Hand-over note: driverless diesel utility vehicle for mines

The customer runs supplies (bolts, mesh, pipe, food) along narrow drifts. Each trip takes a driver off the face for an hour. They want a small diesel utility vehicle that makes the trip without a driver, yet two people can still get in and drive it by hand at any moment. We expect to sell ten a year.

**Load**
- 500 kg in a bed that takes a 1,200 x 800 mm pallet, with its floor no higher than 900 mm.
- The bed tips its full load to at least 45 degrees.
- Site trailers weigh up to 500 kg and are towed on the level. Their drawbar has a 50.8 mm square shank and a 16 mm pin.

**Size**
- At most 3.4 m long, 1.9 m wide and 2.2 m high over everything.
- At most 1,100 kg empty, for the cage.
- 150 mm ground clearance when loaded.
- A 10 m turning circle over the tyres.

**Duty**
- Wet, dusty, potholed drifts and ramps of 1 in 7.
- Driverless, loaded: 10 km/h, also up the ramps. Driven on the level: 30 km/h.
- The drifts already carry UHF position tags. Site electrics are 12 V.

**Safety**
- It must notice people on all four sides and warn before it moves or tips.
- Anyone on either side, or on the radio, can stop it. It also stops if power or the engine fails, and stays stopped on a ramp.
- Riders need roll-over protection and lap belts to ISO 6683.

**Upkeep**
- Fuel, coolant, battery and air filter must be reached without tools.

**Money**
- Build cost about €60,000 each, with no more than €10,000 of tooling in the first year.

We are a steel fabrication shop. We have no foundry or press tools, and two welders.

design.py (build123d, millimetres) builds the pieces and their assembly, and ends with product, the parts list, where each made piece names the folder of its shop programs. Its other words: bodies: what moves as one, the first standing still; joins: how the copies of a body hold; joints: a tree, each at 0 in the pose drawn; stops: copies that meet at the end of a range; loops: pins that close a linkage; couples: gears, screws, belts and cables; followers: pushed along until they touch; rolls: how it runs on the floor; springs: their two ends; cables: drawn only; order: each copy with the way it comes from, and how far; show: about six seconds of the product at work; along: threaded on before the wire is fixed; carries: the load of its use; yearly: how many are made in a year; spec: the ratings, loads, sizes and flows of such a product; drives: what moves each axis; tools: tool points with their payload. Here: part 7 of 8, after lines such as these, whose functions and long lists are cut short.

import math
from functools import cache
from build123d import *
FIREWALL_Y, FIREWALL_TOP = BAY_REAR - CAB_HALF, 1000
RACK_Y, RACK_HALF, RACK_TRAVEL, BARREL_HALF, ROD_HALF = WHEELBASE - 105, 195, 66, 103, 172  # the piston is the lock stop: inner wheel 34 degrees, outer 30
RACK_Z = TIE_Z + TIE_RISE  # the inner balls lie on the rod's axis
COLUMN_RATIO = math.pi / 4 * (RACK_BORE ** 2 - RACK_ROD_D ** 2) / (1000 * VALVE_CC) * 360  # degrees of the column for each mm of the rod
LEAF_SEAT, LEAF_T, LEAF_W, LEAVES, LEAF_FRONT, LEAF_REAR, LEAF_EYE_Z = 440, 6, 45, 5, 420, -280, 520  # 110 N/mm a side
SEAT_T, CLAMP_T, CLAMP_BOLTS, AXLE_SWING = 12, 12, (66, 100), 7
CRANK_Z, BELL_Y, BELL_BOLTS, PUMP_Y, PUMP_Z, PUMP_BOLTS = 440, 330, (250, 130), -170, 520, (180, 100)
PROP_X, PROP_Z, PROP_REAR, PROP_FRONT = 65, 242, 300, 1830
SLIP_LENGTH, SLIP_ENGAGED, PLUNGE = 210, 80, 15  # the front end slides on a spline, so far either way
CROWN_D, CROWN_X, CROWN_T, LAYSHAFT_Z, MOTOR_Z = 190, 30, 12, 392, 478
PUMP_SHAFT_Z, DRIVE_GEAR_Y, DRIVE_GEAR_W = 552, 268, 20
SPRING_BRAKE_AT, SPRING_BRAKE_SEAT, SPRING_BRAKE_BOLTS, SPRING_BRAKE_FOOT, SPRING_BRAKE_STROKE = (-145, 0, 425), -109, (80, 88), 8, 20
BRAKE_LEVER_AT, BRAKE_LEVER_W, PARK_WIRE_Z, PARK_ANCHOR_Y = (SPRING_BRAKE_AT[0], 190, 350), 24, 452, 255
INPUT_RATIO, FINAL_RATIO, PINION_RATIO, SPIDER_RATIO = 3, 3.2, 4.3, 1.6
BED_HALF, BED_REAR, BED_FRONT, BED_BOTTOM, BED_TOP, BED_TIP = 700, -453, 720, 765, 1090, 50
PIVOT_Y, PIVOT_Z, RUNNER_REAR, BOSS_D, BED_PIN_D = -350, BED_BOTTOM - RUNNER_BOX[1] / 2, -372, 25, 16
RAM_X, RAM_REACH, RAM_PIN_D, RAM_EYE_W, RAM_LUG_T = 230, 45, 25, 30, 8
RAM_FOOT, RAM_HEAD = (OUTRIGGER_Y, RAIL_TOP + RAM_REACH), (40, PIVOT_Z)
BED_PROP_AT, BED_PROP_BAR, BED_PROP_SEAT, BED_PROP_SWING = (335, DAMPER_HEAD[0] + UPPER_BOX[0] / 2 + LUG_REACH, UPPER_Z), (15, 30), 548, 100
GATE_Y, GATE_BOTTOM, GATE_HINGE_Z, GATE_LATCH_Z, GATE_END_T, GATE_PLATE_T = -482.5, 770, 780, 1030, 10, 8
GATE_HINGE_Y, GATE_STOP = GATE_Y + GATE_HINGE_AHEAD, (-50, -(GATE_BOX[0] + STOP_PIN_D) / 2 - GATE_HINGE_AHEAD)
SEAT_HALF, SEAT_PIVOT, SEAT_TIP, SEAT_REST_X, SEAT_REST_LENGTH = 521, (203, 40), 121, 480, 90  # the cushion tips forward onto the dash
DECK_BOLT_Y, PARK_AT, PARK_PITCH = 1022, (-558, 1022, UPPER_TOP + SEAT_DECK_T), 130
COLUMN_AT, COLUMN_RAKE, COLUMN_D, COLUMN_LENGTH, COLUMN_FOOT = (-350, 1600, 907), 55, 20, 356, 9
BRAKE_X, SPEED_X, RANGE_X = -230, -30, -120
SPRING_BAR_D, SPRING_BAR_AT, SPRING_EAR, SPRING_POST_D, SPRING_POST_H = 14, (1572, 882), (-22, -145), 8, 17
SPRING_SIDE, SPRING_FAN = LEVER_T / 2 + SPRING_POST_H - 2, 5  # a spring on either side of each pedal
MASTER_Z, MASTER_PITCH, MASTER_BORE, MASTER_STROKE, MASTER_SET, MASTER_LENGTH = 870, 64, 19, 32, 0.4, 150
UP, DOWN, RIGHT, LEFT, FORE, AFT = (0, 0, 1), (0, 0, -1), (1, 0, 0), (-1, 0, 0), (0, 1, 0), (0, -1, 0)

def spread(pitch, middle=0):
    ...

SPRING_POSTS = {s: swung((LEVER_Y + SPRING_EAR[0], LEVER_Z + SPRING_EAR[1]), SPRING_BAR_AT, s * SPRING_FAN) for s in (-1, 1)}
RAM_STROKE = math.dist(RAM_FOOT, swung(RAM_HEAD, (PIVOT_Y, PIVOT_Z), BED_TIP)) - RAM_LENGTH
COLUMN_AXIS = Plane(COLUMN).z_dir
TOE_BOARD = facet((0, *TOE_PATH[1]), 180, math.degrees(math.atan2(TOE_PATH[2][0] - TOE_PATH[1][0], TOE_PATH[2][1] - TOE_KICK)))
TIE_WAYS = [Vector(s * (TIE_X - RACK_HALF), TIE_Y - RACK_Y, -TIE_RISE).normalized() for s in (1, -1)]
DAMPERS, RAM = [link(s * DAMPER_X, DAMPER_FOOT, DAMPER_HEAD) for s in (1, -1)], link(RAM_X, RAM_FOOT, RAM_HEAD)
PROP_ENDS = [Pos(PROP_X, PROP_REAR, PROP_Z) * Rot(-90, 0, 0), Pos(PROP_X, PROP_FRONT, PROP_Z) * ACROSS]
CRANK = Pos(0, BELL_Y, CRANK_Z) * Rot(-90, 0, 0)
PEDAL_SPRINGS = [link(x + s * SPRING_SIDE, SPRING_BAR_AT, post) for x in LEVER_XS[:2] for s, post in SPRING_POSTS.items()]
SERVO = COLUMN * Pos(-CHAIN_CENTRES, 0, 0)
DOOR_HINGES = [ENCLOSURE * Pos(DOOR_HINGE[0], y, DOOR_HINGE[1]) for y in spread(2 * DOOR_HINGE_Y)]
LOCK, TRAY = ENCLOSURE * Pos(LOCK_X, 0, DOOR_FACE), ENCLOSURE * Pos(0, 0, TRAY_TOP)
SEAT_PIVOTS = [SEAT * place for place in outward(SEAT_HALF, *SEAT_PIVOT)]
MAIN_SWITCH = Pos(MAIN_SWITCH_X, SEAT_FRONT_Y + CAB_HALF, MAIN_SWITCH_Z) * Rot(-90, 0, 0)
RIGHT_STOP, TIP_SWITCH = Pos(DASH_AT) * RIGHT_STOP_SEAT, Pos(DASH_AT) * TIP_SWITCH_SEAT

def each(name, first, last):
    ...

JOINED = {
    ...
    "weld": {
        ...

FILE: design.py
        "Spring perch-4": ["Spring seat-2"],
        "Spring seat-1": [*each("Damper lug", 5, 6)],
        "Spring seat-2": [*each("Damper lug", 7, 8)],
        "Hitch cheek-1": ["Hitch tube-1"],
        "Hitch cheek-2": ["Hitch tube-1"],
        "Pedal arm-1": ["Pedal pad-1"],
        "Pedal arm-2": ["Pedal pad-2"],
        "Bumper-1": [*each("Guard horn", 1, 2)],
        "Guard horn-1": [*each("Guard bar", 1, 3), "Scanner hood-1"],
        "Guard horn-2": [*each("Guard bar", 1, 3), "Scanner hood-1"],
        "Ram beam-1": [*each("Bed runner", 1, 2), *each("Ram lug", 3, 4)],
        "Bed runner-1": ["Hinge boss-1", *each("Bed rib", 2, 5), "Prop peg-1"],
        "Bed runner-2": ["Hinge boss-2", *each("Bed rib", 2, 5)],
        "Peg cheek-1": ["Prop peg-1", *each("Bed rib", 3, 4)],
        "Bed rib-1": [*each("Bed rail", 1, 2), "Bed floor-1", *each("Tail lamp plate", 1, 2)],
        "Bed rib-2": [*each("Bed rail", 1, 2), "Bed floor-1"],
        "Bed rib-3": [*each("Bed rail", 1, 2), "Bed floor-1"],
        "Bed rib-4": [*each("Bed rail", 1, 2), "Bed floor-1"],
        "Bed rib-5": [*each("Bed rail", 1, 2), "Bed floor-1", "Headboard-1"],
        "Bed floor-1": [*each("Floor ridge", 1, 7)],
        "Bed rail-2": [*each("Bed post", 1, 2), "Bed side-2", "Gate hinge plate-2"],
        "Bed rail-1": [*each("Bed post", 3, 4), "Bed side-1", "Gate hinge plate-1"],
        "Bed post-3": ["Bed rail-3", "Bed side-1", "Bed liner-1", "Gate hinge plate-1", "Gate latch plate-1", "Gate block-1"],
        "Bed post-4": ["Bed rail-3", "Bed side-1", "Bed liner-1"],
        "Bed post-1": ["Bed rail-4", "Bed side-2", "Bed liner-2", "Gate hinge plate-2", "Gate latch plate-2", "Gate block-2"],
        "Bed post-2": ["Bed rail-4", "Bed side-2", "Bed liner-2"],
        "Bed rail-3": ["Bed rib-6", "Bed side-1", "Bed liner-1"],
        "Bed rail-4": ["Bed rib-6", "Bed side-2", "Bed liner-2"],
        "Bed rib-6": ["Headboard-1"],
        "Gate hinge plate-1": ["Gate stop-1"],
        "Gate hinge plate-2": ["Gate stop-2"],
        "Gate skin-1": [*each("Gate rail", 1, 2)],
        "Gate rail-1": [*each("Gate end", 1, 2), "Gate liner-1", *each("Gate stile", 1, 2)],
        "Gate rail-2": [*each("Gate end", 1, 2), "Gate liner-1", *each("Gate stile", 1, 2)],
        "Brow bar-1": [*each("Roll bow", 1, 2), "Beacon shelf-1"],
        "Roll bow-1": ["Roll hoop-1", "Roll foot-3"],
        "Roll bow-2": ["Roll hoop-1", "Roll foot-4"],
        "Roll hoop-1": ["Back bar-1", *each("Roll foot", 1, 2), *each("Enclosure support", 1, 3), *each("Lamp shelf", 1, 4)],
        "Back bar-1": [*each("Enclosure support", 1, 3)],
        "Enclosure-1": ["Enclosure rim-1"],
        "Enclosure door-1": ["Enclosure rim-2"],
        "Steering arm-1": [*each("Knuckle gusset", 1, 2)],
        "Left steering arm-1": [*each("Knuckle gusset", 3, 4)],
        "Buffer post-1": ["Buffer pad-1"],
        "Buffer post-2": ["Buffer pad-2"],
        "Seat deck-1": [*each("Seat lug", 1, 2)],
    },
    "glue": {
        "Bed pad-1": ["Upper rail-1"],
        "Bed pad-2": ["Upper rail-2"],
        "Battery pad-1": ["Battery strap-1"],
        "Door gasket-1": ["Enclosure rim-1"],
        "Enclosure-1": [*each("Corner seal", 1, 4)],
        "Enclosure door-1": [*each("Corner seal", 5, 8)],
    },
    "press": {
        "Spring pin 6 x 38-1": ["Rear pinion shaft-1", "Propeller shaft-1"],
        "Spring pin 6 x 38-2": ["Slip sleeve-1", "Front pinion shaft-1"],
        "Arm bush-1": ["Arm eye-1"],
        "Arm bush-2": ["Arm eye-2"],
        "Arm bush-3": ["Arm eye-3"],
        "Arm bush-4": ["Arm eye-4"],
        "Shackle bush-1": ["Shackle boss-1"],
        "Shackle bush-2": ["Shackle boss-2"],
        "Spring pin 6 x 38-3": ["Front side shaft-1", "Inner bell-1"],
        "Spring pin 6 x 38-4": ["Front side shaft-2", "Inner bell-2"],
        "Spring pin 6 x 38-5": ["Rear side shaft-1", "Inner bell-3"],
        "Spring pin 6 x 38-6": ["Rear side shaft-2", "Inner bell-4"],
        "Bearing outer ring-1": ["Bearing housing-1"],
        "Bearing outer ring-2": ["Bearing housing-2"],
        "Bearing outer ring-3": ["Bearing housing-3"],
        "Bearing outer ring-4": ["Bearing housing-4"],
        "Hub-1": ["Bearing inner ring-1"],
        "Hub-2": ["Bearing inner ring-2"],
        "Hub-3": ["Bearing inner ring-3"],
        "Hub-4": ["Bearing inner ring-4"],
        "Lever bush-1": ["Pedal arm-1"],
        "Lever bush-2": ["Pedal arm-2"],
        "Lever bush-3": ["Range lever-1"],
        "Spring pin 4 x 28-1": ["Steering motor shaft-1", "Motor sprocket-1"],
        "Column bush-1": ["Dash plate-1"],
        "Column bush-2": ["Valve plate-1"],
        "Spring pin 6 x 38-7": ["Column stub-1", "Steering shaft-1"],
        "Spring pin 6 x 38-8": ["Column sprocket-1", "Steering shaft-1"],
        "Spring pin 6 x 38-9": ["Column collar-1", "Steering shaft-1"],
        "Lever grip-1": ["Range lever-1"],
        "Spring pin 6 x 38-10": ["Steering shaft-1", "Steering wheel-1"],
        "Bar plug-1": ["Guard bar-1"],
        "Bar plug-2": ["Guard bar-1"],
        "Bar plug-3": ["Guard bar-2"],
        "Bar plug-4": ["Guard bar-2"],
        "Bar plug-5": ["Guard bar-3"],
        "Bar plug-6": ["Guard bar-3"],
        "Rail plug-1": ["Bed rail-2"],
        "Rail plug-2": ["Bed rail-2"],
        "Rail plug-3": ["Bed rail-4"],
        "Rail plug-4": ["Bed rail-4"],
        "Rail plug-5": ["Bed rail-1"],
        "Rail plug-6": ["Bed rail-1"],
        "Rail plug-7": ["Bed rail-3"],
        "Rail plug-8": ["Bed rail-3"],
        "Bump rubber-1": ["Strut rod-1"],
        "Bump rubber-2": ["Strut rod-2"],
        "Hinge boss-1": ["Hinge bush-1", "Hinge bush-3"],
        "Hinge boss-2": ["Hinge bush-2", "Hinge bush-4"],
        "Ball stud-1": ["Knuckle foot-1"],  # the nuts draw the studs' tapers in until they lock
        "Ball stud-2": ["Knuckle foot-2"],
        "Tie rod stud-1": ["Steering arm-1"],
        "Tie rod stud-2": ["Left steering arm-1"],
        **{f"Circlip 8-{n}": [pin] for n, pin in enumerate((*each("Actuator pin", 1, 3), "Fork pin-1", *each("Wire pin", 1, 2)), 1)},  # free bore 7.4 on a groove of 7.6
        "Enclosure-1": each("Clinch nut M4", 1, 4),
        "Enclosure door-1": each("Clinch nut M4", 5, 8),
    },
    "stake": {f"Gate rivet-{n}": [f"Gate stile-{2 if n < 3 else 1}"] for n in range(1, 5)},
}
joins = [[one, other, kind] for kind, table in JOINED.items() for one, others in table.items() for other in others]


# Order of assembly

def put(way, travel, *what):
    return {"put": list(what), "from": way, "travel": travel}


PEDAL_WAY = [(0, 0, 170), (0, 45, 0), (0, 0, 130), (0, 20, 0), (0, 0, 60), (0, 15, 0), (0, 0, 330)]  # down between the spring bar and the lever plate

order = [
    {"put": ["Lower rail-1"]},
    put(UP, 90, "Lower rail-2"),
    put(UP, 70, *each("Cross member", 1, 3)),
    put(UP, 70, *each("Sill", 1, 2)),
    put(UP, 720, *each("Rear stanchion", 1, 2)),
    put(UP, 720, *each("Seat leg", 1, 2)),
    put(UP, 420, *each("Seat rail", 1, 2)),
    put(UP, 780, *each("Front post", 1, 4)),
    put(UP, 360, *each("Front member", 1, 2)),
    put(UP, 310, *each("Front stanchion", 1, 2)),
    put(UP, 720, "Floor-1"),
    {"put": ["Right toe board-1", "Left toe board-1"], "path": [(0, -20, 0), (0, 0, 720)]},
    put(UP, 720, *each("Well cheek", 1, 2)),
    put(UP, 420, *each("Cross member", 4, 5)),
    put(UP, 130, *each("Cross member", 6, 7)),
    put(UP, 840, *each("Outrigger", 1, 2)),
    put(UP, 780, *each("Rear post", 1, 2)),
    put(RIGHT, 310, "Upper rail-1"),
    put(LEFT, 310, "Upper rail-2"),
    put(UP, 420, "Rear member-1"),
    put(RIGHT, 530, "Rear stay-1"),
    put(LEFT, 530, "Rear stay-2"),
    put(UP, 420, *each("Damper stub", 1, 2)),
    put(DOWN, 460, *each("Buffer post", 1, 2)),
    put(DOWN, 400, *each("Buffer pad", 1, 2)),
    put(RIGHT, 310, "Shackle boss-1"),
    put(LEFT, 310, "Shackle boss-2"),
    put(RIGHT, 530, "Crush sleeve-1", "Crush sleeve-3"),
    put(LEFT, 530, "Crush sleeve-2", "Crush sleeve-4"),
    put(UP, 20, *each("Stanchion cap", 1, 4)),
    put(FORE, 600, *each("Strut tower", 1, 2)),
    put(RIGHT, 830, "Rack plate-1"),
    put(FORE, 560, "Front deck-1"),
    put(RIGHT, 830, "Front skid-1"),
    put(RIGHT, 830, "Rear skid-1"),
    put(RIGHT, 490, *each("Arm lug", 1, 4)),
    put(LEFT, 490, *each("Arm lug", 5, 8)),
    put(RIGHT, 400, "Damper lug-1"),
    put(RIGHT, 360, "Damper lug-2"),
    put(LEFT, 360, "Damper lug-3"),
    put(AFT, 500, "Damper lug-4"),
    put(UP, 590, *each("Spring hanger", 1, 4)),
    put(UP, 430, *each("Prop lug", 1, 2), "Prop rest-1"),
    put(UP, 410, *each("Bed hinge plate", 1, 4)),
    put(UP, 790, *each("Ram lug", 1, 2)),
    put(UP, 790, *each("Mount pad", 1, 7)),
    put(UP, 370, *each("Mudguard arm", 1, 4)),
    put(RIGHT, 70, "Wing rail-1"),
    put(LEFT, 70, "Wing rail-2"),
    put(UP, 80, *each("Rear cowl stay", 1, 2)),
    put(UP, 330, *each("Front cowl stay", 1, 2)),
    put(UP, 370, "Lever plate-1"),
    put(UP, 150, *each("Lever lug", 1, 6)),
    put(UP, 330, *each("Actuator lug", 1, 6), *each("Wire lug", 1, 2)),
    put(UP, 360, *each("Column cheek", 1, 4)),
    put(UP, 210, "Spring bar-1"),
    put(RIGHT, 20, "Loop plate-1"),
    put(DOWN, 100, *each("Cable carrier", 1, 12), *each("Cable carrier", 15, 17)),
    put(AFT, 1170, "Cable carrier-13"),
    {"put": ["Cable carrier-14"], "path": [(0, -237, 0), (-300, 0, 0)]},
    put(UP, 210, "Valve plate-1"),
    put(UP, 90, *each("Dash plate", 1, 2)),
    put(UP, 380, *each("Deck tab", 1, 4)),
    {"put": each("Deck tab", 5, 14), "path": [(0, 200, 0), (0, 0, 740)]},
    put(UP, 380, *each("Hip rail", 1, 2)),
    {"put": ["Bulkhead-1"], "path": [(0, 669, 0), (0, 0, 330)]},
    put(UP, 740, "Heel panel-1"),
    put(RIGHT, 20, "Side panel-1"),
    put(LEFT, 20, "Side panel-2"),
    put(UP, 440, *each("Seat rest", 1, 2), *each("Belt lug", 1, 4)),
    put(UP, 380, *each("Bed pad", 1, 2)),
    {"put": ["Firewall grommet-1"], "path": [(0, -300, 0), (0, 0, 400)]},
    {"put": ["Firewall grommet-2"], "path": [(0, -300, 0), (0, 0, 400)]},
    {"put": ["Firewall grommet-3"], "path": [(0, -300, 0), (0, 0, 600)]},
    {"put": ["Firewall grommet-4"], "path": [(0, -300, 0), (0, 0, 600)]},
    put(UP, 330, *each("Deck grommet", 1, 5)),
    {"put": ["Deck grommet-6"], "path": [(0, 439, 0), (-480, 0, 0)]},
    {"put": ["Deck grommet-7"], "path": [(0, 439, 0), (0, 0, -90)]},
    {"put": ["Deck grommet-8"], "path": [(0, 439, 0), (480, 0, 0)]},
    {"put": ["Deck grommet-9"], "path": [(0, 439, 0), (430, 0, 0)]},
    {"put": ["Deck grommet-10"], "path": [(0, 239, 0), (-480, 0, 0)]},
    {"put": ["Deck grommet-11"], "path": [(0, 239, 0), (0, 0, -90)]},
    {"put": ["Deck grommet-12"], "path": [(0, 239, 0), (480, 0, 0)]},
    {"put": ["Deck grommet-13"], "path": [(0, 239, 0), (430, 0, 0)]},
    {"put": ["Deck grommet-14"], "path": [(0, 333, 0), (-480, 0, 0)]},
    put(FORE, 860, "Deck grommet-15", "Deck grommet-17"),
    {"put": ["Deck grommet-16"], "path": [(0, 333, 0), (480, 0, 0)]},
    put(AFT, 1170, "Deck grommet-18"),
    {"put": ["Deck grommet-19"], "path": [(0, -235, 0), (-290, 0, 0)]},
    *({"put": [grommet], "path": [(0, 60, 0), (0, 0, -90)]} for grommet in each("Deck grommet", 20, 22)),
    *({"put": what, "path": [(0, 200, 0), (0, 0, 740)]} for what in (["Radiator baffle-1"], each("Panel washer", 26, 33), each("Bolt M6 x 12, locking patch", 26, 33))),
    put(UP, 800, *each("Engine mount", 1, 4)),
    {"group": "power unit", "steps": [
        {"put": ["Transaxle-1", "Rear crown wheel-1", *each("Rear spider gear", 1, 2), *each("Rear side shaft", 1, 2), "Rear pinion shaft-1", "Layshaft-1", "Input gear-1", "Drive gear-1", "Pump shaft-1", "Brake lever-1"]},
        put(FORE, 40, "Engine-1", "Crankshaft-1"),
        put(AFT, 560, *each("Bolt M10 x 30, thread lock", 1, 4)),
    ]},
    {"put": ["@power unit"], "path": [(0, 31, 0), (0, 0, 870)]},
    put(UP, 800, *each("Rebound cushion", 1, 3)),

    {"put": ["Rebound cushion-4"], "path": [(0, 0, 60), (-520, 0, 0)]},
    put(UP, 810, *each("Mount bolt, thread lock", 1, 3)),
    {"put": ["Mount bolt, thread lock-4"], "path": [(0, 0, 75), (-520, 0, 0)]},
    put(AFT, 240, "Hydrostatic unit-1", "Hydrostatic motor-1", "Pump rotor-1"),
    {"put": ["Bolt M10 x 25, thread lock-1"], "path": [(0, -69, 0), (-590, 0, 0)]},
    put(AFT, 230, "Bolt M10 x 25, thread lock-2", "Bolt M10 x 25, thread lock-4"),
    {"put": ["Bolt M10 x 25, thread lock-3"], "path": [(0, -69, 0), (600, 0, 0)]},
    put(AFT, 200, "Oil filter-1"),
    {"put": ["Silencer-1"], "path": [(-80, 0, 0), (0, 0, -160), (-620, 0, 0)]},
    {"put": ["Exhaust bolt-1"], "path": [(0, -28, 0), (-470, 0, 0)]},
    {"put": ["Exhaust bolt-2"], "path": [(0, -28, 0), (0, 0, 480)]},
    put(UP, 500, *each("Bolt M8 x 20, locking patch", 1, 2)),
    {"group": "rear guard", "steps": [
        {"put": ["Guard plate-1"]},
        put(FORE, 130, "Radar-2"),
        put(AFT, 20, *each("Screw M5 x 10, locking patch", 23, 24)),
        put(DOWN, 200, "Sounder-2"),
        put(UP, 30, "Bolt M8 x 16, locking patch-14"),
    ]},
    put(AFT, 200, "@rear guard"),
    put(UP, 380, *each("Bolt M10 x 20, thread lock", 1, 2)),
    put(FORE, 2040, "Propeller shaft-1", "Slip sleeve-1"),
    put(FORE, 540, "Front differential-1", "Front crown wheel-1", *each("Front spider gear", 1, 2), *each("Front side shaft", 1, 2), "Front pinion shaft-1"),
    put(DOWN, 50, *each("Bolt M10 x 25, thread lock", 5, 8)),
    put(DOWN, 90, "Spring pin 6 x 38-1"),
    {"put": ["Spring pin 6 x 38-2"], "path": [(0, 0, 420), (620, 0, 0)]},
    put(RIGHT, 910, "Steering cylinder-1", "Steering rod-1"),
    {"put": ["Bolt M10 x 20, thread lock-3"], "path": [(0, 120, 0), (-600, 0, 0)]},
    put(FORE, 550, "Bolt M10 x 20, thread lock-4", "Bolt M10 x 20, thread lock-6"),
    {"put": ["Bolt M10 x 20, thread lock-5"], "path": [(0, 30, 0), (590, 0, 0)]},
    put(RIGHT, 550, "Axial socket-1", "Axial ball-1"),
    put(TIE_WAYS[0], 450, "Jam nut-1"),
    put(TIE_WAYS[0], 450, "Tie rod-1"),
    {"group": "right outer end", "steps": [
        {"put": ["Left-hand jam nut-1"]},
        put(TIE_WAYS[0], 40, "Tie rod end-1", "Tie rod stud-1"),
    ]},
    put(TIE_WAYS[0], 320, "@right outer end"),
    put(LEFT, 550, "Axial socket-2", "Axial ball-2"),
    put(TIE_WAYS[1], 450, "Jam nut-2"),
    put(TIE_WAYS[1], 450, "Tie rod-2"),
    {"group": "left outer end", "steps": [
        {"put": ["Left-hand jam nut-2"]},
        put(TIE_WAYS[1], 40, "Tie rod end-2", "Tie rod stud-2"),
    ]},
    put(TIE_WAYS[1], 320, "@left outer end"),
    {"group": "right strut", "steps": [
        {"put": ["Front upright-1"]},
        put(UP, 180, "Knuckle foot-1"),
        put(UP, 30, "Steering arm-1"),
        put(LEFT, 190, *each("Knuckle gusset", 1, 2)),
        put(UP, 10, "Strut body-1", "Strut rod-1"),
        put(UP, 90, "Bump rubber-1"),
        put(UP, 240, "Coil spring-1"),
        put(UP, 90, "Spring cap-1", "Strut mount-1"),
        put(UP, 30, "Strut lock nut-1"),
        put(DOWN, 200, *each("Bolt M10 x 25, thread lock", 9, 12)),
    ]},
    put(DOWN, 690, "@right strut"),
    {"group": "left strut", "steps": [
        {"put": ["Front upright-2"]},
        put(UP, 180, "Knuckle foot-2"),
        put(UP, 30, "Left steering arm-1"),
        put(RIGHT, 190, *each("Knuckle gusset", 3, 4)),
        put(UP, 10, "Strut body-2", "Strut rod-2"),
        put(UP, 90, "Bump rubber-2"),
        put(UP, 240, "Coil spring-2"),
        put(UP, 90, "Spring cap-2", "Strut mount-2"),
        put(UP, 30, "Strut lock nut-2"),
        put(DOWN, 200, *each("Bolt M10 x 25, thread lock", 13, 16)),
    ]},
    put(DOWN, 690, "@left strut"),
    put(UP, 240, *each("Bolt M10 x 20, thread lock", 7, 10)),
    {"group": "right arm", "steps": [
        {"put": ["Lower arm-1"]},
        put(UP, 50, *each("Arm eye", 1, 2)),
        put(AFT, 60, "Arm bush-1", "Arm sleeve-1"),
        put(FORE, 60, "Arm bush-2", "Arm sleeve-2"),
        put(RIGHT, 110, "Ball socket-1", "Ball stud-1"),
        put(UP, 70, *each("Bolt M10 x 25, thread lock", 17, 18)),
    ]},
    put(DOWN, 100, "@right arm"),
    {"group": "left arm", "steps": [
        {"put": ["Lower arm-2"]},
        put(UP, 50, *each("Arm eye", 3, 4)),
        put(AFT, 60, "Arm bush-3", "Arm sleeve-3"),
        put(FORE, 60, "Arm bush-4", "Arm sleeve-4"),
        put(LEFT, 110, "Ball socket-2", "Ball stud-2"),
        put(UP, 70, *each("Bolt M10 x 25, thread lock", 19, 20)),
    ]},
    put(DOWN, 100, "@left arm"),
    {"put": ["Bolt M12 x 70-1"], "path": [(0, -326, 0), (470, 0, 0)]},
    put(FORE, 310, "Bolt M12 x 70-2", "Bolt M12 x 70-4"),
    {"put": ["Bolt M12 x 70-3"], "path": [(0, -326, 0), (-460, 0, 0)]},
    {"put": ["Lock nut M12-1"], "path": [(0, 112, 0), (0, 0, -70)]},
    {"put": ["Lock nut M12-2"], "path": [(0, -102, 0), (0, 0, -70)]},
    {"put": ["Lock nut M12-3"], "path": [(0, 112, 0), (0, 0, -70)]},
    {"put": ["Lock nut M12-4"], "path": [(0, -102, 0), (0, 0, -70)]},
    {"put": ["Stud nut-1"], "path": [(0, 0, 40), (0, 390, 0)]},
    {"put": ["Stud nut-2"], "path": [(0, 0, 40), (0, 390, 0)]},
    put(DOWN, 230, *each("Stud nut", 3, 4)),
    {"group": "rear axle", "steps": [
        {"put": ["Axle beam-1"]},
        put(UP, 150, *each("Rear upright", 1, 2)),
        put(UP, 120, *each("Spring perch", 1, 4)),
        put(UP, 30, *each("Spring seat", 1, 2)),
        put(UP, 70, *each("Damper lug", 5, 8)),
        put(DOWN, 90, *each("Hitch cheek", 1, 2)),
        put(AFT, 110, "Hitch tube-1"),
        put(UP, 120, *each("Leaf spring", 1, 2)),
        put(UP, 90, *each("Spring clamp", 1, 2)),
        put(UP, 130, *each("Bolt M10 x 55, thread lock", 1, 8)),
    ]},
    put(AFT, 820, "@rear axle"),
    put(RIGHT, 320, "Shackle bush-1", "Shackle sleeve-1"),
    put(LEFT, 320, "Shackle bush-2", "Shackle sleeve-2"),
    put(UP, 580, *each("Shackle", 1, 4)),
    put(RIGHT, 350, "Bolt M12 x 80-1"),
    put(LEFT, 340, "Bolt M12 x 80-2"),
    put(RIGHT, 350, "Bolt M12 x 90-1", "Bolt M12 x 90-3"),
    put(LEFT, 350, "Bolt M12 x 90-2", "Bolt M12 x 90-4"),
    {"put": ["Lock nut M12-5"], "path": [(-170, 0, 0), (0, 0, 570)]},
    {"put": ["Lock nut M12-6"], "path": [(105, 0, 0), (0, 0, -360)]},
    {"put": ["Lock nut M12-7"], "path": [(-203, 0, 0), (0, -180, 0)]},
    {"put": ["Lock nut M12-8"], "path": [(203, 0, 0), (0, -180, 0)]},
    {"put": ["Lock nut M12-9"], "path": [(-60, 0, 0), (0, -180, 0)]},
    {"put": ["Lock nut M12-10"], "path": [(60, 0, 0), (0, -180, 0)]},
    {"put": ["Axle buffer, thread lock-1"], "path": [(0, 0, -16), (330, 0, 0)]},
    {"put": ["Axle buffer, thread lock-2"], "path": [(0, 0, -16), (-330, 0, 0)]},
    {"put": ["Damper body-1", "Damper rod-1", "Damper bush-1", "Damper bush-3", "Damper sleeve-1", "Damper sleeve-3"], "path": [(0, 578, 0), (0, 0, 620)]},
    {"put": ["Damper body-2", "Damper rod-2", "Damper bush-2", "Damper bush-4", "Damper sleeve-2", "Damper sleeve-4"], "path": [(0, 578, 0), (0, 0, 620)]},
    {"put": ["Bolt M12 x 60-1"], "path": [(-159, 0, 0), (0, 0, 620)]},
    {"put": ["Bolt M12 x 60-2"], "path": [(159, 0, 0), (0, 0, 620)]},
    put(RIGHT, 420, "Bolt M12 x 60-3"),
    put(LEFT, 420, "Bolt M12 x 60-4"),
    {"put": ["Lock nut M12-11"], "path": [(25, 0, 0), (0, -350, 0)]},
    {"put": ["Lock nut M12-12"], "path": [(-25, 0, 0), (0, -350, 0)]},
    {"put": ["Lock nut M12-13"], "path": [(-208, 0, 0), (0, 0, 480)]},
    {"put": ["Lock nut M12-14"], "path": [(208, 0, 0), (0, 0, 480)]},
    put(RIGHT, 580, "Inner bell-1", "Ball cage-1", "Shaft sleeve-1", "Shaft bar-1", "Ball cage-5", "Wheel bell-1", "Joint boot-1", "Joint boot-5"),
    put(LEFT, 580, "Inner bell-2", "Ball cage-2", "Shaft sleeve-2", "Shaft bar-2", "Ball cage-6", "Wheel bell-2", "Joint boot-2", "Joint boot-6"),
    put(RIGHT, 570, "Inner bell-3", "Ball cage-3", "Shaft sleeve-3", "Shaft bar-3", "Ball cage-7", "Wheel bell-3", "Joint boot-3", "Joint boot-7"),
    put(LEFT, 570, "Inner bell-4", "Ball cage-4", "Shaft sleeve-4", "Shaft bar-4", "Ball cage-8", "Wheel bell-4", "Joint boot-4", "Joint boot-8"),
    {"put": ["Spring pin 6 x 38-3"], "path": [(0, 0, 309), (0, 380, 0)]},
    {"put": ["Spring pin 6 x 38-4"], "path": [(0, 0, 309), (0, 380, 0)]},
    put(UP, 780, *each("Spring pin 6 x 38", 5, 6)),
    {"group": "right front hub", "steps": [
        {"put": ["Bearing housing-1"]},
        put(LEFT, 50, "Bearing outer ring-1", "Bearing inner ring-1"),
        put(RIGHT, 60, "Hub-1"),
    ]},
    put(RIGHT, 130, "@right front hub"),
    {"group": "left front hub", "steps": [
        {"put": ["Bearing housing-2"]},
        put(RIGHT, 50, "Bearing outer ring-2", "Bearing inner ring-2"),
        put(LEFT, 60, "Hub-2"),
    ]},
    put(LEFT, 130, "@left front hub"),
    {"group": "right rear hub", "steps": [
        {"put": ["Bearing housing-3"]},
        put(LEFT, 50, "Bearing outer ring-3", "Bearing inner ring-3"),
        put(RIGHT, 60, "Hub-3"),
    ]},
    put(RIGHT, 120, "@right rear hub"),
    {"group": "left rear hub", "steps": [
        {"put": ["Bearing housing-4"]},
        put(RIGHT, 50, "Bearing outer ring-4", "Bearing inner ring-4"),
        put(LEFT, 60, "Hub-4"),
    ]},
    put(LEFT, 110, "@left rear hub"),
    {"put": ["Bolt M10 x 25, thread lock-21"], "path": [(-340, 0, 0), (0, 430, 0)]},
    {"put": ["Bolt M10 x 25, thread lock-22"], "path": [(-233, 0, 0), (0, 0, 730)]},
    {"put": ["Bolt M10 x 25, thread lock-23"], "path": [(-340, 0, 0), (0, 350, 0)]},
    {"put": ["Bolt M10 x 25, thread lock-24"], "path": [(-340, 0, 0), (0, 350, 0)]},
    {"put": ["Bolt M10 x 25, thread lock-25"], "path": [(233, 0, 0), (0, 0, 730)]},
    {"put": ["Bolt M10 x 25, thread lock-26"], "path": [(340, 0, 0), (0, 430, 0)]},
    {"put": ["Bolt M10 x 25, thread lock-27"], "path": [(467, 0, 0), (0, 350, 0)]},
    {"put": ["Bolt M10 x 25, thread lock-28"], "path": [(340, 0, 0), (0, 350, 0)]},
    {"put": ["Bolt M10 x 30, thread lock-5"], "path": [(-352, 0, 0), (0, -420, 0)]},
    {"put": ["Bolt M10 x 30, thread lock-6"], "path": [(-133, 0, 0), (0, -420, 0)]},
    {"put": ["Bolt M10 x 30, thread lock-7"], "path": [(-352, 0, 0), (0, -490, 0)]},
    {"put": ["Bolt M10 x 30, thread lock-8"], "path": [(-429, 0, 0), (0, 0, 730)]},
    {"put": ["Bolt M10 x 30, thread lock-9"], "path": [(133, 0, 0), (0, -420, 0)]},
    {"put": ["Bolt M10 x 30, thread lock-10"], "path": [(352, 0, 0), (0, -420, 0)]},
    {"put": ["Bolt M10 x 30, thread lock-11"], "path": [(429, 0, 0), (0, 0, 730)]},
    {"put": ["Bolt M10 x 30, thread lock-12"], "path": [(352, 0, 0), (0, -490, 0)]},
    put(UP, 760, "Spring brake-1", "Spring brake rod-1"),
    *({"put": [bolt], "path": [(-110, 0, 0), (0, -480, 0)]} for bolt in each("Bolt M8 x 20, locking patch", 3, 6)),
    {"put": ["Brake union, thread lock-1"], "path": [(0, -30, 0), (-560, 0, 0)]},
    put(RIGHT, 60, "Hub washer-1", "Hub washer-3"),
    put(LEFT, 60, "Hub washer-2", "Hub washer-4"),
    put(RIGHT, 60, "Lock nut M16-1", "Lock nut M16-3"),
    put(LEFT, 50, "Lock nut M16-2", "Lock nut M16-4"),
    *({"put": [f"Radar-{n}"], "path": [(-s * 240, 0, 0), (0, 0, 740)]} for n, s in ((3, 1), (4, -1))),
    put(RIGHT, 90, *each("Screw M5 x 10, locking patch", 25, 26)),
    put(LEFT, 90, *each("Screw M5 x 10, locking patch", 27, 28)),
    {"put": ["Main switch-1", "Main switch key-1"], "path": [(0, -120, 0), (60, 0, 0), (0, 0, 520)]},
    {"put": ["Button nut-2"], "path": [(0, 60, 0), (0, 0, 520)]},
    {"put": ["Radiator-1"], "path": [(0, 150, 0), (0, 0, 740)]},
    put(UP, 420, *each("Panel washer", 34, 35)),
    put(UP, 420, *each("Bolt M6 x 12, locking patch", 34, 35)),
    put(UP, 740, "Air cleaner-1"),
    {"put": ["Fuel tank-1"], "path": [(-53, 47, 0), (0, 0, 740)]},
    {"put": ["Battery-1"], "path": [(72, 0, 0), (0, 0, 740)]},
    put(UP, 740, "Tank strap-1"),
    {"group": "padded strap", "steps": [
        {"put": ["Battery strap-1"]},
        put(DOWN, 210, "Battery pad-1"),
    ]},
    {"put": ["@padded strap"], "path": [(0, 0, 30), (40, 0, 0), (0, 0, 720)]},
    put(UP, 760, *each("Bolt M8 x 20, locking patch", 7, 14)),
    {"put": ["Lock nut M8-1"], "path": [(0, 0, -51), (-396, 0, 0), (0, 0, -120)]},
    {"put": ["Lock nut M8-2"], "path": [(0, 0, -51), (396, 0, 0), (0, 0, -120)]},
    put(DOWN, 170, *each("Lock nut M8", 3, 8)),
    {"group": "pedal stop", "steps": [
        {"put": ["Pedal stop screw-1"]},
        put(FORE, 30, "Stop screw nut-1"),
    ]},
    {"put": ["@pedal stop"], "path": [(0, -105, 0), (0, 0, 210)]},
    {"group": "brake pedal", "steps": [
        {"put": ["Pedal arm-1"]},
        put(UP, 470, "Pedal pad-1"),
        put(RIGHT, 60, "Lever bush-1"),
    ]},
    {"put": ["@brake pedal"], "path": PEDAL_WAY},
    {"group": "speed pedal", "steps": [
        {"put": ["Pedal arm-2"]},
        put(UP, 470, "Pedal pad-2"),
        put(RIGHT, 60, "Lever bush-2"),
    ]},
    {"put": ["@speed pedal"], "path": PEDAL_WAY},
    {"group": "range lever", "steps": [
        {"put": ["Range lever-1"]},
        put(RIGHT, 30, "Lever bush-3"),
    ]},
    put(UP, 300, "@range lever"),
    *({"put": [pin], "path": [(45, 0, 0), (0, 0, 200)]} for pin in each("Lever pin", 1, 3)),
    *({"put": [clip], "path": [(-20, 0, 0), (0, 0, 200)]} for clip in each("Circlip 10", 1, 3)),
    *({"put": [f"Wire hub, thread lock-{n}", f"Wire guide-{n}", f"Wire rod-{n}"], "path": [(0, 190, 0), (0, 0, 360)]} for n in (1, 2)),
    {"put": ["Wire nipple-1"], "path": [(0, -150, 0), (0, 0, 400)]},
    {"put": ["Actuator-1", "Actuator rod-1", "Sliding fork-1"], "path": [(0, 0, 37), (0, 600, 0)]},
    {"put": ["Actuator-2", "Actuator rod-2", "Sliding fork-2"], "path": [(0, 0, 37), (0, 600, 0)]},
    {"put": ["Actuator-3", "Range rod-1"], "path": [(0, 0, 37), (0, 600, 0)]},
    *({"put": [pin], "path": [(45, 0, 0), (0, 0, 360)]} for pin in each("Actuator pin", 1, 3)),
    *({"put": [clip], "path": [(-20, 0, 0), (0, 0, 360)]} for clip in each("Circlip 8", 1, 3)),
    {"put": ["Fork pin-1"], "path": [(50, 0, 0), (0, 0, 360)]},
    {"put": ["Circlip 8-4"], "path": [(-25, 0, 0), (0, 0, 360)]},
    {"put": ["Wire pin-1"], "path": [(-52, 0, 0), (0, -200, 0), (0, 0, 400)]},
    {"put": ["Circlip 8-5"], "path": [(20, 0, 0), (0, 0, 360)]},
    {"put": ["Wire nipple-2"], "path": [(0, -260, 0), (0, 0, 400)]},
    {"put": ["Wire pin-2"], "path": [(-65, 0, 0), (0, -200, 0), (0, 0, 400)]},
    {"put": ["Circlip 8-6"], "path": [(15, 0, 0), (0, 0, 360)]},
    *({"put": [spring], "path": [Plane(place).z_dir * -18, Plane(place).y_dir * 38, (0, -150, 0), (0, 0, 420)]} for spring, place in zip(each("Pedal spring", 1, 4), PEDAL_SPRINGS)),
    *({"put": [post], "path": [(s * 40, 0, 0), (0, -200, 0), (0, 0, 400)]} for post, s in zip(each("Spring post, thread lock", 1, 4), (-1, 1, -1, 1))),
    {"put": ["Master cylinder-1", "Master piston-1"], "path": [(0, 128, 0), (0, 0, 290)]},
    {"put": ["Bolt M8 x 25, thread lock-1"], "path": [(0, -35, 0), (0, 0, 280)]},
    {"put": ["Bolt M8 x 25, thread lock-2"], "path": [(0, -35, 0), (0, 0, 280)]},
    {"put": ["Steering valve-1", "Valve spool-1"], "path": [COLUMN_AXIS * -20, (0, -90, -90), (-360, 0, 0)]},
    {"put": ["Bolt M8 x 20, locking patch-15"], "path": [(0, -67.1, 95.8), (0, 211, 0), (0, 0, 170)]},
    {"put": ["Bolt M8 x 20, locking patch-16"], "path": [(0, -49.9, 71.3), (0, 0, 170)]},
    {"put": ["Bolt M8 x 20, locking patch-17"], "path": [(0, -67.1, 95.8), (0, 211, 0), (0, 0, 170)]},
    {"put": ["Bolt M8 x 20, locking patch-18"], "path": [(0, -49.9, 71.3), (0, 0, 170)]},
    {"put": ["Steering motor-1", "Steering motor shaft-1"], "path": [COLUMN_AXIS * -55, (0, -90, -90), (-230, 0, 0)]},
    {"put": ["Screw M5 x 16, thread lock-1"], "path": [(0, -20.1, 28.7), (0, 0, 230)]},
    {"put": ["Screw M5 x 16, thread lock-2"], "path": [(0, -50.5, 72.1), (0, 0, 170)]},
    {"put": ["Screw M5 x 16, thread lock-3"], "path": [(0, -20.1, 28.7), (0, 0, 230)]},
    {"put": ["Screw M5 x 16, thread lock-4"], "path": [(0, -50.5, 72.1), (0, 0, 170)]},
    {"put": ["Motor sprocket-1"], "path": [(0, -44.2, 63.1), (0, 179, 0), (0, 0, 160)]},
    put((0, 0.8192, 0.5736), 370, "Spring pin 4 x 28-1"),
    put(COLUMN_AXIS, 180, "Column bush-1"),
    *({"put": [piece], "path": [COLUMN_AXIS * 45, (0, -700, 0), (0, 0, 350)]} for piece in ("Column bush-2", "Column stub-1")),
    put((0, 0.8192, 0.5736), 390, "Column sprocket-1", "Column collar-1"),
    put(COLUMN_AXIS, 290, "Steering shaft-1"),
    put((0, 0.8192, 0.5736), 540, *each("Spring pin 6 x 38", 7, 9)),
    {"put": ["Chain-1"], "in_place": "opened"},
    put(COLUMN_AXIS, 430, *each("Guard pillar", 1, 4)),
    put(UP, 290, "Front chain guard-1"),
    {"put": ["Rear chain guard-1"], "path": [(0, -685, 0), (0, 0, 350)]},
    put(COLUMN_AXIS, 360, *each("Screw M5 x 10, locking patch", 1, 4)),
    put(UP, 880, *each("Junction box", 1, 2)),
    put(UP, 470, "Motor driver-1"),
    put(UP, 470, "Sounder-1"),
    {"put": ["Bolt M8 x 16, locking patch-13"], "path": [(0, 0, -100), (0, 360, 0)]},
    put(UP, 490, *each("Screw M5 x 16, thread lock", 5, 8)),
    {"put": ["Lock nut M5-1"], "path": [(0, 0, -100), (0, 360, 0)]},
    {"put": ["Lock nut M5-2"], "path": [(0, 0, -100), (0, 360, 0)]},
    {"put": ["Lock nut M5-3"], "path": [(0, 0, -487), (-450, 0, 0)]},
    {"put": ["Lock nut M5-4"], "path": [(0, 0, -371), (-640, 0, 0)]},
    put(UP, 900, *each("Screw M5 x 16, thread lock", 9, 10)),
    put(DOWN, 170, "Lock nut M5-5"),
    {"put": ["Lock nut M5-6"], "path": [(0, 0, -52), (-449, 0, 0), (0, 0, -120)]},
    {"put": ["Hose guard-1"], "path": [(-60, -10, 0), (-500, 0, 0)]},
    *({"put": [bolt], "path": [TOE_BOARD.z_dir * 40, (-500, 0, 0)]} for bolt in each("Bolt M6 x 20, locking patch", 7, 8)),
    *({"put": [nut], "path": [TOE_BOARD.z_dir * -25, (-500, 0, 0)]} for nut in each("Lock nut M6", 3, 4)),
    put(RIGHT, 70, "Right flare-1"),
    put(RIGHT, 360, "Right mudguard-1"),
    put(LEFT, 70, "Left flare-1"),
    put(LEFT, 360, "Left mudguard-1"),
    put(DOWN, 530, *each("Panel washer", 1, 12)),
    put(DOWN, 540, *each("Bolt M6 x 12, locking patch", 1, 12)),
    {"group": "cowl", "steps": [
        {"put": ["Cowl-1"]},
        put((0.3563, 0.8818, 0.309), 210, "Headlamp-1"),
        put((-0.3563, 0.8818, 0.309), 210, "Headlamp-2"),
        put((-0.3563, -0.8818, -0.309), 460, *each("Panel washer", 13, 14)),
        put((0.3563, -0.8818, -0.309), 460, *each("Panel washer", 15, 16)),
        put((-0.3563, -0.8818, -0.309), 450, *each("Bolt M6 x 12, locking patch", 13, 14)),
        put((0.3563, -0.8818, -0.309), 450, *each("Bolt M6 x 12, locking patch", 15, 16)),
        put((0, 0.9703, 0.2419), 60, "Grille-1"),
        put((0, 0.9703, 0.2419), 70, *each("Bolt M6 x 20, locking patch", 1, 2)),
        put((0, -0.9703, -0.2419), 630, *each("Panel washer", 17, 18)),
        put((0, -0.9703, -0.2419), 610, *each("Lock nut M6", 1, 2)),
    ]},
    put(UP, 530, "@cowl"),
    put(RIGHT, 120, "Wing loop-1"),
    {"put": ["Bolt M8 x 20, locking patch-19"], "path": [(-499, 0, 0), (0, 0, 460)]},
    {"put": ["Bolt M8 x 20, locking patch-20"], "path": [(-853, 0, 0), (0, 0, 280)]},
    put(UP, 320, "Bonnet-1"),
    put((0, 0.1219, 0.9925), 160, *each("Panel washer", 19, 20)),
    put((0, 0.2924, 0.9563), 250, *each("Panel washer", 21, 22)),
    put((0, 0.1219, 0.9925), 170, *each("Bolt M6 x 20, locking patch", 3, 4)),
    put((0, 0.2924, 0.9563), 260, *each("Bolt M6 x 20, locking patch", 5, 6)),
    {"group": "dash", "steps": [
        {"put": ["Dash-1"]},
        put(COLUMN_AXIS, 130, "Instrument cluster-1"),
        put(-COLUMN_AXIS, 170, *each("Screw M5 x 10, locking patch", 5, 6)),
        put(COLUMN_AXIS, 130, "Emergency stop body-1", "Emergency stop button-1"),
        put(-COLUMN_AXIS, 170, "Button nut-1"),
        put(COLUMN_AXIS, 130, "Tipping switch-1", "Tipping knob-1"),
        put(-COLUMN_AXIS, 170, "Button nut-3"),
        put(RIGHT, 40, "Emergency stop station-2", "Station stop button-2"),
        *({"put": [piece], "path": [Plane(RIGHT_STOP).z_dir * 40, (0, 100, 0)]} for piece in ("Station washer-1", "Bolt M8 x 16, locking patch-16")),
    ]},
    put(COLUMN_AXIS, 560, "@dash"),
    put(COLUMN_AXIS, 260, *each("Panel washer", 23, 24)),
    put(COLUMN_AXIS, 260, *each("Bolt M6 x 12, locking patch", 17, 18)),
    put(COLUMN_AXIS, 180, "Lever grip-1"),
    {"group": "seat", "steps": [
        {"put": ["Seat deck-1"]},
        put(UP, 20, *each("Seat lug", 1, 2)),
        put(UP, 140, "Parking ratchet-1", "Parking lever-1"),
        put(DOWN, 40, *each("Bolt M8 x 16, locking patch", 1, 2)),
    ]},
    {"put": ["@seat"], "path": [(0, 0, 39), (0, 83, 0), (0, 0, 490)]},
    put(UP, 530, "Bolt M6 x 12, locking patch-19", *each("Bolt M6 x 12, locking patch", 21, 22)),
    {"put": ["Bolt M6 x 12, locking patch-20"], "path": [(0, 0, 49), (-230, 0, 0)]},
    put(UP, 520, *each("Belt buckle", 1, 2), *each("Belt reel", 1, 2)),
    put(RIGHT, 350, "Belt bolt, thread lock-1"),
    put(LEFT, 270, "Belt bolt, thread lock-2"),
    *({"put": [f"Belt bolt, thread lock-{n}"], "path": [(s * 55, 0, 0), (0, 0, 520)]} for n, s in enumerate((1, -1), 3)),
    put(UP, 540, "Seat cushion-1"),
    put(RIGHT, 350, "Seat pivot, thread lock-1"),
    put(LEFT, 270, "Seat pivot, thread lock-2"),
    put(UP, 360, "Backrest-1"),
    put(AFT, 1290, *each("Bolt M8 x 16, locking patch", 3, 6)),
    put(COLUMN_AXIS, 180, "Steering wheel-1"),
    put((0, 0.8192, 0.5736), 330, "Spring pin 6 x 38-10"),
    {"group": "front guard", "steps": [
        {"put": ["Bumper-1"]},
        put(RIGHT, 210, "Guard horn-1"),
        put(LEFT, 210, "Guard horn-2"),
        put(RIGHT, 730, *each("Guard bar", 1, 3)),
        put(FORE, 170, "Scanner hood-1"),
    ]},
    put(FORE, 220, "@front guard"),
    put(DOWN, 110, *each("Horn shim", 1, 2)),
    put(RIGHT, 750, "Bolt M12 x 80-3", "Bolt M12 x 80-5"),
    put(LEFT, 670, "Bolt M12 x 80-4", "Bolt M12 x 80-6"),
    {"put": ["Lock nut M12-15"], "path": [(-190, 0, 0), (0, 320, 0)]},
    {"put": ["Lock nut M12-16"], "path": [(180, 0, 0), (0, 320, 0)]},
    {"put": ["Lock nut M12-17"], "path": [(-190, 0, 0), (0, 260, 0)]},
    {"put": ["Lock nut M12-18"], "path": [(180, 0, 0), (0, 260, 0)]},
    put(RIGHT, 540, "Bar plug-1", "Bar plug-3", "Bar plug-5"),
    put(LEFT, 460, "Bar plug-2", "Bar plug-4", "Bar plug-6"),
    put(FORE, 140, "Laser scanner-1", "Scanner window-1"),
    put(DOWN, 220, *each("Bolt M6 x 12, locking patch", 23, 24)),
    {"put": ["Radar-1"], "path": [(0, -45, 0), (0, 0, -200)]},
    put(FORE, 30, *each("Screw M5 x 10, locking patch", 21, 22)),
    put(RIGHT, 420, "Rim-1", "Tyre-1"),
    put(LEFT, 330, "Rim-2", "Tyre-2"),
    put(RIGHT, 400, "Rim-3", "Tyre-3"),
    put(LEFT, 320, "Rim-4", "Tyre-4"),
    put(RIGHT, 280, *each("Wheel bolt, thread lock", 1, 4), *each("Wheel bolt, thread lock", 9, 12)),
    put(LEFT, 190, *each("Wheel bolt, thread lock", 5, 8), *each("Wheel bolt, thread lock", 13, 16)),
    put(UP, 720, "Bed prop-1"),
    {"put": ["Prop pin-1"], "path": [(-50, 0, 0), (0, 0, 720)]},
    {"put": ["Circlip 10-4"], "path": [(5, 0, 0), (0, 0, 720)]},
    put(UP, 1070, "Ram barrel-1", "Ram rod-1"),
    {"put": ["Ram pin-1"], "path": [(60, 0, 0), (0, 0, 1070)]},
    {"put": ["Circlip 25-1"], "path": [(-29, 0, 0), (0, 0, 1060)]},
    {"group": "bed", "steps": [
        {"put": ["Ram beam-1"]},
        put(UP, 60, *each("Bed runner", 1, 2)),
        put(RIGHT, 60, "Hinge boss-1"),
        put(LEFT, 60, "Hinge boss-2"),
        put(RIGHT, 100, "Prop peg-1"),
        put(UP, 60, *each("Ram lug", 3, 4)),
        put(UP, 40, *each("Bed rib", 1, 5)),
        {"put": ["Peg cheek-1"], "path": [(-20, 0, 0), (0, 0, -70)]},
        put(UP, 40, *each("Bed rail", 1, 2)),
        put(UP, 10, "Bed floor-1"),
        put(UP, 20, *each("Floor ridge", 1, 7)),
        put(UP, 280, *each("Bed post", 1, 4)),
        put(UP, 40, *each("Bed rail", 3, 4)),
        put(UP, 40, "Bed rib-6"),
        put(UP, 330, *each("Bed side", 1, 2)),
        put(UP, 310, *each("Bed liner", 1, 2)),
        put(UP, 320, "Headboard-1"),
        put(UP, 370, *each("Gate hinge plate", 1, 2)),
        put(RIGHT, 40, "Gate stop-1"),
        put(LEFT, 40, "Gate stop-2"),
        put(UP, 90, *each("Gate latch plate", 1, 2)),
        put(UP, 90, *each("Gate block", 1, 2)),
        put(DOWN, 90, *each("Tail lamp plate", 1, 2)),
        *({"put": [f"Hinge bush-{n}"], "path": [(s * 30, 0, 0), (0, 0, -70)]} for n, s in enumerate((1, -1, -1, 1), 1)),
        {"put": ["Rail plug-1"], "path": [(0, -54, 0), (0, 0, 340)]},
        put(FORE, 30, "Rail plug-2", "Rail plug-4", "Rail plug-6", "Rail plug-8"),
        put(AFT, 110, "Rail plug-3", "Rail plug-7"),
        {"put": ["Rail plug-5"], "path": [(0, -54, 0), (0, 0, 340)]},
        put(AFT, 140, *each("Tail lamp", 1, 2)),
        put(FORE, 1160, *each("Screw M5 x 10, locking patch", 7, 10)),
    ]},
    put(UP, 670, "@bed"),
    put(RIGHT, 520, "Bed pin-1"),
    put(LEFT, 440, "Bed pin-2"),
    {"put": ["Circlip 16-1"], "path": [(-692, 0, 0), (0, -210, 0)]},
    {"put": ["Circlip 16-2"], "path": [(692, 0, 0), (0, -210, 0)]},
    {"put": ["Ram pin-2"], "path": [(56, 0, 0), (0, 150, 0), (-60, 0, 0), (0, 556, 0), (690, 0, 0)]},
    {"put": ["Circlip 25-2"], "path": [(-423, 0, 0), (0, 0, -136), (0, -600, 0)]},
    {"group": "tailgate", "steps": [
        {"put": ["Gate skin-1"]},
        put(UP, 310, "Gate rail-1"),
        put(UP, 280, *each("Gate stile", 1, 2)),
        put(UP, 20, "Gate rail-2"),
        put(UP, 330, *each("Gate end", 1, 2)),
        put(UP, 320, "Gate liner-1"),
        put(AFT, 20, *each("Gate rivet", 1, 4)),
    ]},
    put(AFT, 100, "@tailgate"),
    put(RIGHT, 180, "Gate pivot, thread lock-1"),
    put(LEFT, 100, "Gate pivot, thread lock-2"),
    put(RIGHT, 180, "Latch body-1", "Latch pin-1"),
    put(LEFT, 90, "Latch body-2", "Latch pin-2"),
    {"group": "roll frame", "steps": [
        {"put": ["Brow bar-1"]},
        put(RIGHT, 30, "Roll bow-1"),
        put(LEFT, 30, "Roll bow-2"),
        put(UP, 800, "Roll hoop-1"),
        put(DOWN, 260, "Back bar-1"),
        put(RIGHT, 80, "Roll foot-1", "Roll foot-3"),
        put(LEFT, 80, "Roll foot-2", "Roll foot-4"),
        put(AFT, 80, *each("Enclosure support", 1, 3)),
        put(RIGHT, 40, "Lamp shelf-1"),
        put(LEFT, 140, *each("Lamp shelf", 2, 4)),
        put(UP, 140, "Beacon shelf-1"),
    ]},
    put(UP, 310, "@roll frame"),
    put(UP, 950, "Bolt M10 x 20, thread lock-11", "Bolt M10 x 20, thread lock-13", "Bolt M10 x 20, thread lock-16", "Bolt M10 x 20, thread lock-18"),
    {"put": ["Bolt M10 x 20, thread lock-12"], "path": [(0, 0, 736), (250, 0, 0)]},
    {"put": ["Bolt M10 x 20, thread lock-14"], "path": [(0, 0, 736), (-170, 0, 0)]},
    {"put": ["Bolt M10 x 20, thread lock-15"], "path": [(0, 0, 185), (250, 0, 0)]},
    {"put": ["Bolt M10 x 20, thread lock-17"], "path": [(0, 0, 185), (-170, 0, 0)]},
    put(UP, 740, "Work lamp-1", "Work lamp lens-1"),
    put(LEFT, 130, "Work lamp-2", "Work lamp lens-2"),
    put(UP, 510, "Camera-1"),
    put(UP, 140, "Beacon-1"),
    {"put": ["Bolt M8 x 16, locking patch-15"], "path": [(0, 0, -90), (-520, 0, 0)]},
    put(LEFT, 140, "Emergency stop station-1", "Station stop button-1"),
    put(DOWN, 1280, "Bolt M8 x 16, locking patch-7"),
    {"put": ["Bolt M8 x 16, locking patch-8"], "path": [(0, 0, -92), (-110, 0, 0)]},
    {"put": ["Bolt M8 x 16, locking patch-9"], "path": [(0, 0, -90), (-110, 0, 0)]},
    {"put": ["Bolt M8 x 16, locking patch-10"], "path": [(0, 0, 87), (-110, 0, 0)]},
    {"group": "tag reader", "steps": [
        {"put": ["Tag reader-1"]},
        put(UP, 40, "Reader cap-1"),
        put(UP, 30, *each("Screw M5 x 10, locking patch", 11, 12)),
    ]},
    put(AFT, 1350, "@tag reader"),
    put(FORE, 1760, *each("Bolt M8 x 16, locking patch", 11, 12)),
    {"group": "enclosure", "steps": [
        {"put": ["Enclosure-1"]},
        put(UP, 460, "Enclosure rim-1"),
        {"put": each("Corner seal", 1, 4), "in_place": "poured"},
        put(UP, 460, "Door gasket-1"),
        put(DOWN, 50, *each("Cable gland", 1, 7)),
        put(DOWN, 50, "Breather-1"),
        put(UP, 30, "Aerial-1"),
        {"put": ["Panel nut-1"], "path": [(0, 0, 329), (0, -80, 0)]},
        {"put": ["Panel nut-2"], "path": [(0, 0, 329), (0, -80, 0)]},
        {"put": ["Panel nut-3"], "path": [(0, 0, 329), (0, -80, 0)]},
        {"put": ["Panel nut-4"], "path": [(0, 0, 329), (0, -80, 0)]},
        {"put": ["Panel nut-5"], "path": [(0, 0, 329), (0, -80, 0)]},
        {"put": ["Panel nut-6"], "path": [(0, 0, 322), (0, -80, 0)]},
        {"put": ["Panel nut-7"], "path": [(0, 0, 329), (0, -80, 0)]},
        {"put": ["Panel nut-8"], "path": [(0, 0, 329), (0, -80, 0)]},
        {"put": ["Panel nut-9"], "path": [(0, 0, -324), (0, -80, 0)]},
        {"put": ["Clinch nut M4-1"], "path": [(373, 0, 0), (0, -40, 0)]},
        {"put": ["Clinch nut M4-2"], "path": [(373, 0, 0), (0, -40, 0)]},
        {"put": ["Clinch nut M4-3"], "path": [(373, 0, 0), (0, -40, 0)]},
        {"put": ["Clinch nut M4-4"], "path": [(373, 0, 0), (0, -40, 0)]},
        put(AFT, 120, *each("Tray spacer", 1, 4)),
        {"group": "tray", "steps": [
            {"put": ["Tray-1"]},
            put(AFT, 10, "Computer-1"),
            put(AFT, 80, "Radio receiver-1"),
            put(AFT, 80, "Network switch-1"),
            put(AFT, 80, "Buffer battery-1"),
            put(AFT, 100, *each("Screw M5 x 10, locking patch", 13, 20)),
            put(AFT, 100, *each("Standoff", 1, 4)),
            put(AFT, 80, "Stop board-1"),
            put(AFT, 90, *each("Board screw", 1, 4)),
        ]},
        put(AFT, 120, "@tray"),
        put(FORE, 20, *each("Mount seal", 1, 4)),
        put(FORE, 30, *each("Isolator", 1, 4)),
        put(AFT, 140, *each("Bolt M8 x 25, thread lock", 3, 6)),
        {"group": "door", "steps": [
            {"put": ["Enclosure door-1"]},
            put(UP, 460, "Enclosure rim-2"),
            {"put": each("Corner seal", 5, 8), "in_place": "poured"},
            put(AFT, 90, "Lock body-1", "Lock spindle-1"),
            put(FORE, 90, "Panel nut-10"),
            {"put": ["Clinch nut M4-5"], "path": [(373, 0, 0), (0, 50, 0)]},
            {"put": ["Clinch nut M4-6"], "path": [(373, 0, 0), (0, 50, 0)]},
            {"put": ["Clinch nut M4-7"], "path": [(373, 0, 0), (0, 50, 0)]},
            {"put": ["Clinch nut M4-8"], "path": [(373, 0, 0), (0, 50, 0)]},
            put(FORE, 20, "Lock cam-1"),
            put(FORE, 10, "Panel washer-25"),
            put(FORE, 30, "Bolt M6 x 12, locking patch-25"),
        ]},
        {"put": ["@door"], "path": [(-16, 0, 0), (0, -150, 0)]},
        put(LEFT, 10, "Hinge leaf-1", "Hinge knuckle-1"),
        put(LEFT, 40, "Hinge leaf-2", "Hinge knuckle-2"),
        put(LEFT, 50, *each("Hinge screw, thread lock", 1, 4)),
        put(LEFT, 50, *each("Hinge screw, thread lock", 5, 8)),
    ]},
    put(AFT, 1350, "@enclosure"),
    put(FORE, 1760, "Isolator bolt, thread lock-1", "Isolator bolt, thread lock-3"),
    {"put": ["Isolator bolt, thread lock-2"], "path": [(0, 453, 0), (0, 0, 190)]},
    {"put": ["Isolator bolt, thread lock-4"], "path": [(0, 453, 0), (0, 0, 190)]},
]


# Joints

def joint(name, kind, carrier, moves, at, axis, travel=None, **more):
    return {"name": name, "type": kind, "on": carrier, "moves": moves, "at": at, "axis": axis, **({"range": travel} if travel else {}), **more}


def drive(name, by, rated, peak, speed, **more):
    return {"joint": name, "by": by, "rated": rated, "peak": peak, "speed": speed, **more}


def gearing(follower, driver, ratio, *between):
    return {"follows": follower, "drive": driver, "ratio": ratio, "between": between, "unit": True}


WHEEL_SPEED = 335 * 6
joints = [
    joint("steering", "slide", "frame", "steering rod", (0, RACK_Y, RACK_Z), RIGHT, (-RACK_TRAVEL, RACK_TRAVEL)),
    joint("rear suspension", "hinge", "frame", "rear axle", (0, LEAF_FRONT, LEAF_EYE_Z), RIGHT, (-AXLE_SWING, AXLE_SWING), flexes="Leaf spring-1"),
    joint("propeller shaft", "hinge", "frame", "propeller shaft", (PROP_X, PROP_REAR, PROP_Z), FORE),
    joint("propeller plunge", "slide", "propeller shaft", "front pinion", (PROP_X, PROP_FRONT - SLIP_LENGTH, PROP_Z), FORE),
    joint("layshaft", "hinge", "frame", "layshaft", (0, PUMP_Y + 20, LAYSHAFT_Z), FORE),
    joint("hydrostatic motor", "hinge", "frame", "hydrostatic motor", (0, PUMP_Y, MOTOR_Z), FORE),
    joint("crankshaft", "hinge", "frame", "crankshaft", CRANK.position, FORE),
    joint("pump shaft", "hinge", "frame", "pump shaft", (0, PUMP_Y, PUMP_SHAFT_Z), FORE),
    joint("spring brake", "slide", "frame", "spring brake rod", SPRING_BRAKE_AT, AFT, (0, SPRING_BRAKE_STROKE)),
    joint("brake lever", "hinge", "frame", "brake lever", BRAKE_LEVER_AT, RIGHT, (-1, 20)),
    joint("bed", "hinge", "frame", "bed", (0, PIVOT_Y, PIVOT_Z), RIGHT, (0, BED_TIP)),
    joint("ram swing", "hinge", "frame", "ram", RAM.position, RIGHT),
    joint("tipping ram", "slide", "ram", "ram rod", RAM.position, Plane(RAM).z_dir, (0, RAM_STROKE)),
    joint("tailgate", "hinge", "bed", "tailgate", (0, GATE_HINGE_Y, GATE_HINGE_Z), RIGHT, (0, 90), after={"right latch": 10, "left latch": 10}, holds_by=["Latch pin-1", "Gate end-1"]),
    joint("door", "hinge", "frame", "door", DOOR_HINGES[0].position, DOWN, (0, 90), after={"door lock": 90}, holds_by=["Lock cam-1", "Enclosure rim-1"]),
    joint("door lock", "hinge", "door", "door lock", LOCK.position, AFT, holds_by=["Lock cam-1", "Enclosure rim-1"]),
    joint("steering column", "hinge", "frame", "column", COLUMN_AT, COLUMN_AXIS, spread(2 * RACK_TRAVEL * COLUMN_RATIO)),
    joint("steering motor", "hinge", "frame", "steering motor shaft", SERVO.position, COLUMN_AXIS),
    joint("master piston", "slide", "frame", "master piston", (BRAKE_X, FIREWALL_Y, MASTER_Z), FORE, (-MASTER_SET, MASTER_STROKE - MASTER_SET)),
    joint("parking lever", "hinge", "frame", "parking lever", Vector(PARK_AT) + (0, -20, 47), RIGHT, (0, 40), holds_by=["Parking ratchet-1", "Parking lever-1"]),
    joint("seat", "hinge", "frame", "seat", SEAT_PIVOTS[0].position, LEFT, (0, SEAT_TIP), holds_by="hand"),
    joint("main switch", "hinge", "frame", "main switch", MAIN_SWITCH.position, FORE, (0, 90), holds_by=["Main switch-1", "Main switch key-1"]),
    joint("bed prop", "hinge", "frame", "bed prop", BED_PROP_AT, RIGHT, (0, BED_PROP_SWING), after={"bed": BED_TIP}, holds_by="hand"),
]
loops = [{"between": ["ram rod", "bed"], "at": (RAM_X, *RAM_HEAD), "axis": RIGHT}, {"between": ["front pinion", "frame"], "at": PROP_ENDS[1].position, "axis": FORE}]
stops = [{"joint": "bed", "at": 0, "between": ["Bed runner-1", "Bed pad-1"]}, {"joint": "tailgate", "at": 90, "between": ["Gate end-1", "Gate stop-1"]},
         {"joint": "door", "at": 90, "between": ["Hinge knuckle-1", "Hinge leaf-1"]},
         {"joint": "tailgate", "at": 0, "between": ["Gate end-1", "Gate block-1"]},
         {"joint": "seat", "at": 0, "between": ["Seat cushion-1", "Seat deck-1"]}, {"joint": "bed prop", "at": 0, "between": ["Bed prop-1", "Prop rest-1"]},
         {"joint": "brake actuator", "at": 0, "between": ["Pedal arm-1", "Lever plate-1"]}, {"joint": "speed actuator", "at": 0, "between": ["Pedal arm-2", "Lever plate-1"]}]
couples = [gearing("layshaft", "rear drive", -FINAL_RATIO, "Layshaft-1", "Rear crown wheel-1"),
           gearing("pump shaft", "crankshaft", -1, "Pump shaft-1", "Drive gear-1"),
           gearing("hydrostatic motor", "layshaft", -INPUT_RATIO, "Input gear-1", "Layshaft-1"),
           gearing("propeller shaft", "rear drive", -PINION_RATIO, "Rear pinion shaft-1", "Rear crown wheel-1"),
           gearing("front drive", "propeller shaft", -1 / PINION_RATIO, "Front crown wheel-1", "Front pinion shaft-1"),
           {"follows": "steering motor", "drive": "steering column", "between": ["Motor sprocket-1", "Column sprocket-1"], "belt": "Chain-1"}]
drives = [drive("rear drive", ["Hydrostatic unit-1", "Hydrostatic motor-1"], 720, 900, WHEEL_SPEED, brake=True),  # the brake is the wet discs, which the spring brake applies when power or oil pressure is lost
          drive("crankshaft", ["Engine-1", "Crankshaft-1"], 48, 55, 3200 * 6),  # its power reaches the wheels as oil, from pump to motor
          drive("spring brake", ["Spring brake-1", "Spring brake rod-1"], 1000, 1000, 100),  # what 20 bar leaves over the spring
          drive("steering", ["Steering cylinder-1", "Steering rod-1"], 6000, 7600, 50),  # its oil is metered by the column's valve, so it follows the column
          drive("tipping ram", ["Ram barrel-1", "Ram rod-1"], 16000, 17600, 45, brake=True),  # the tipping valve's relief opens at 90 bar; the brake is the load-holding valve on the barrel
          drive("steering column", ["Steering motor-1", "Steering motor shaft-1"], 14, 28, 420)]
pedal_springs = [(body, x + s * SPRING_SIDE, post) for body, x in (("brake pedal", BRAKE_X), ("speed pedal", SPEED_X)) for s, post in SPRING_POSTS.items()]
springs = [{"copy": f"Pedal spring-{n}", "from": ["frame", (x, *SPRING_BAR_AT)], "to": [body, (x, *post)]} for n, (body, x, post) in enumerate(pedal_springs, 1)]
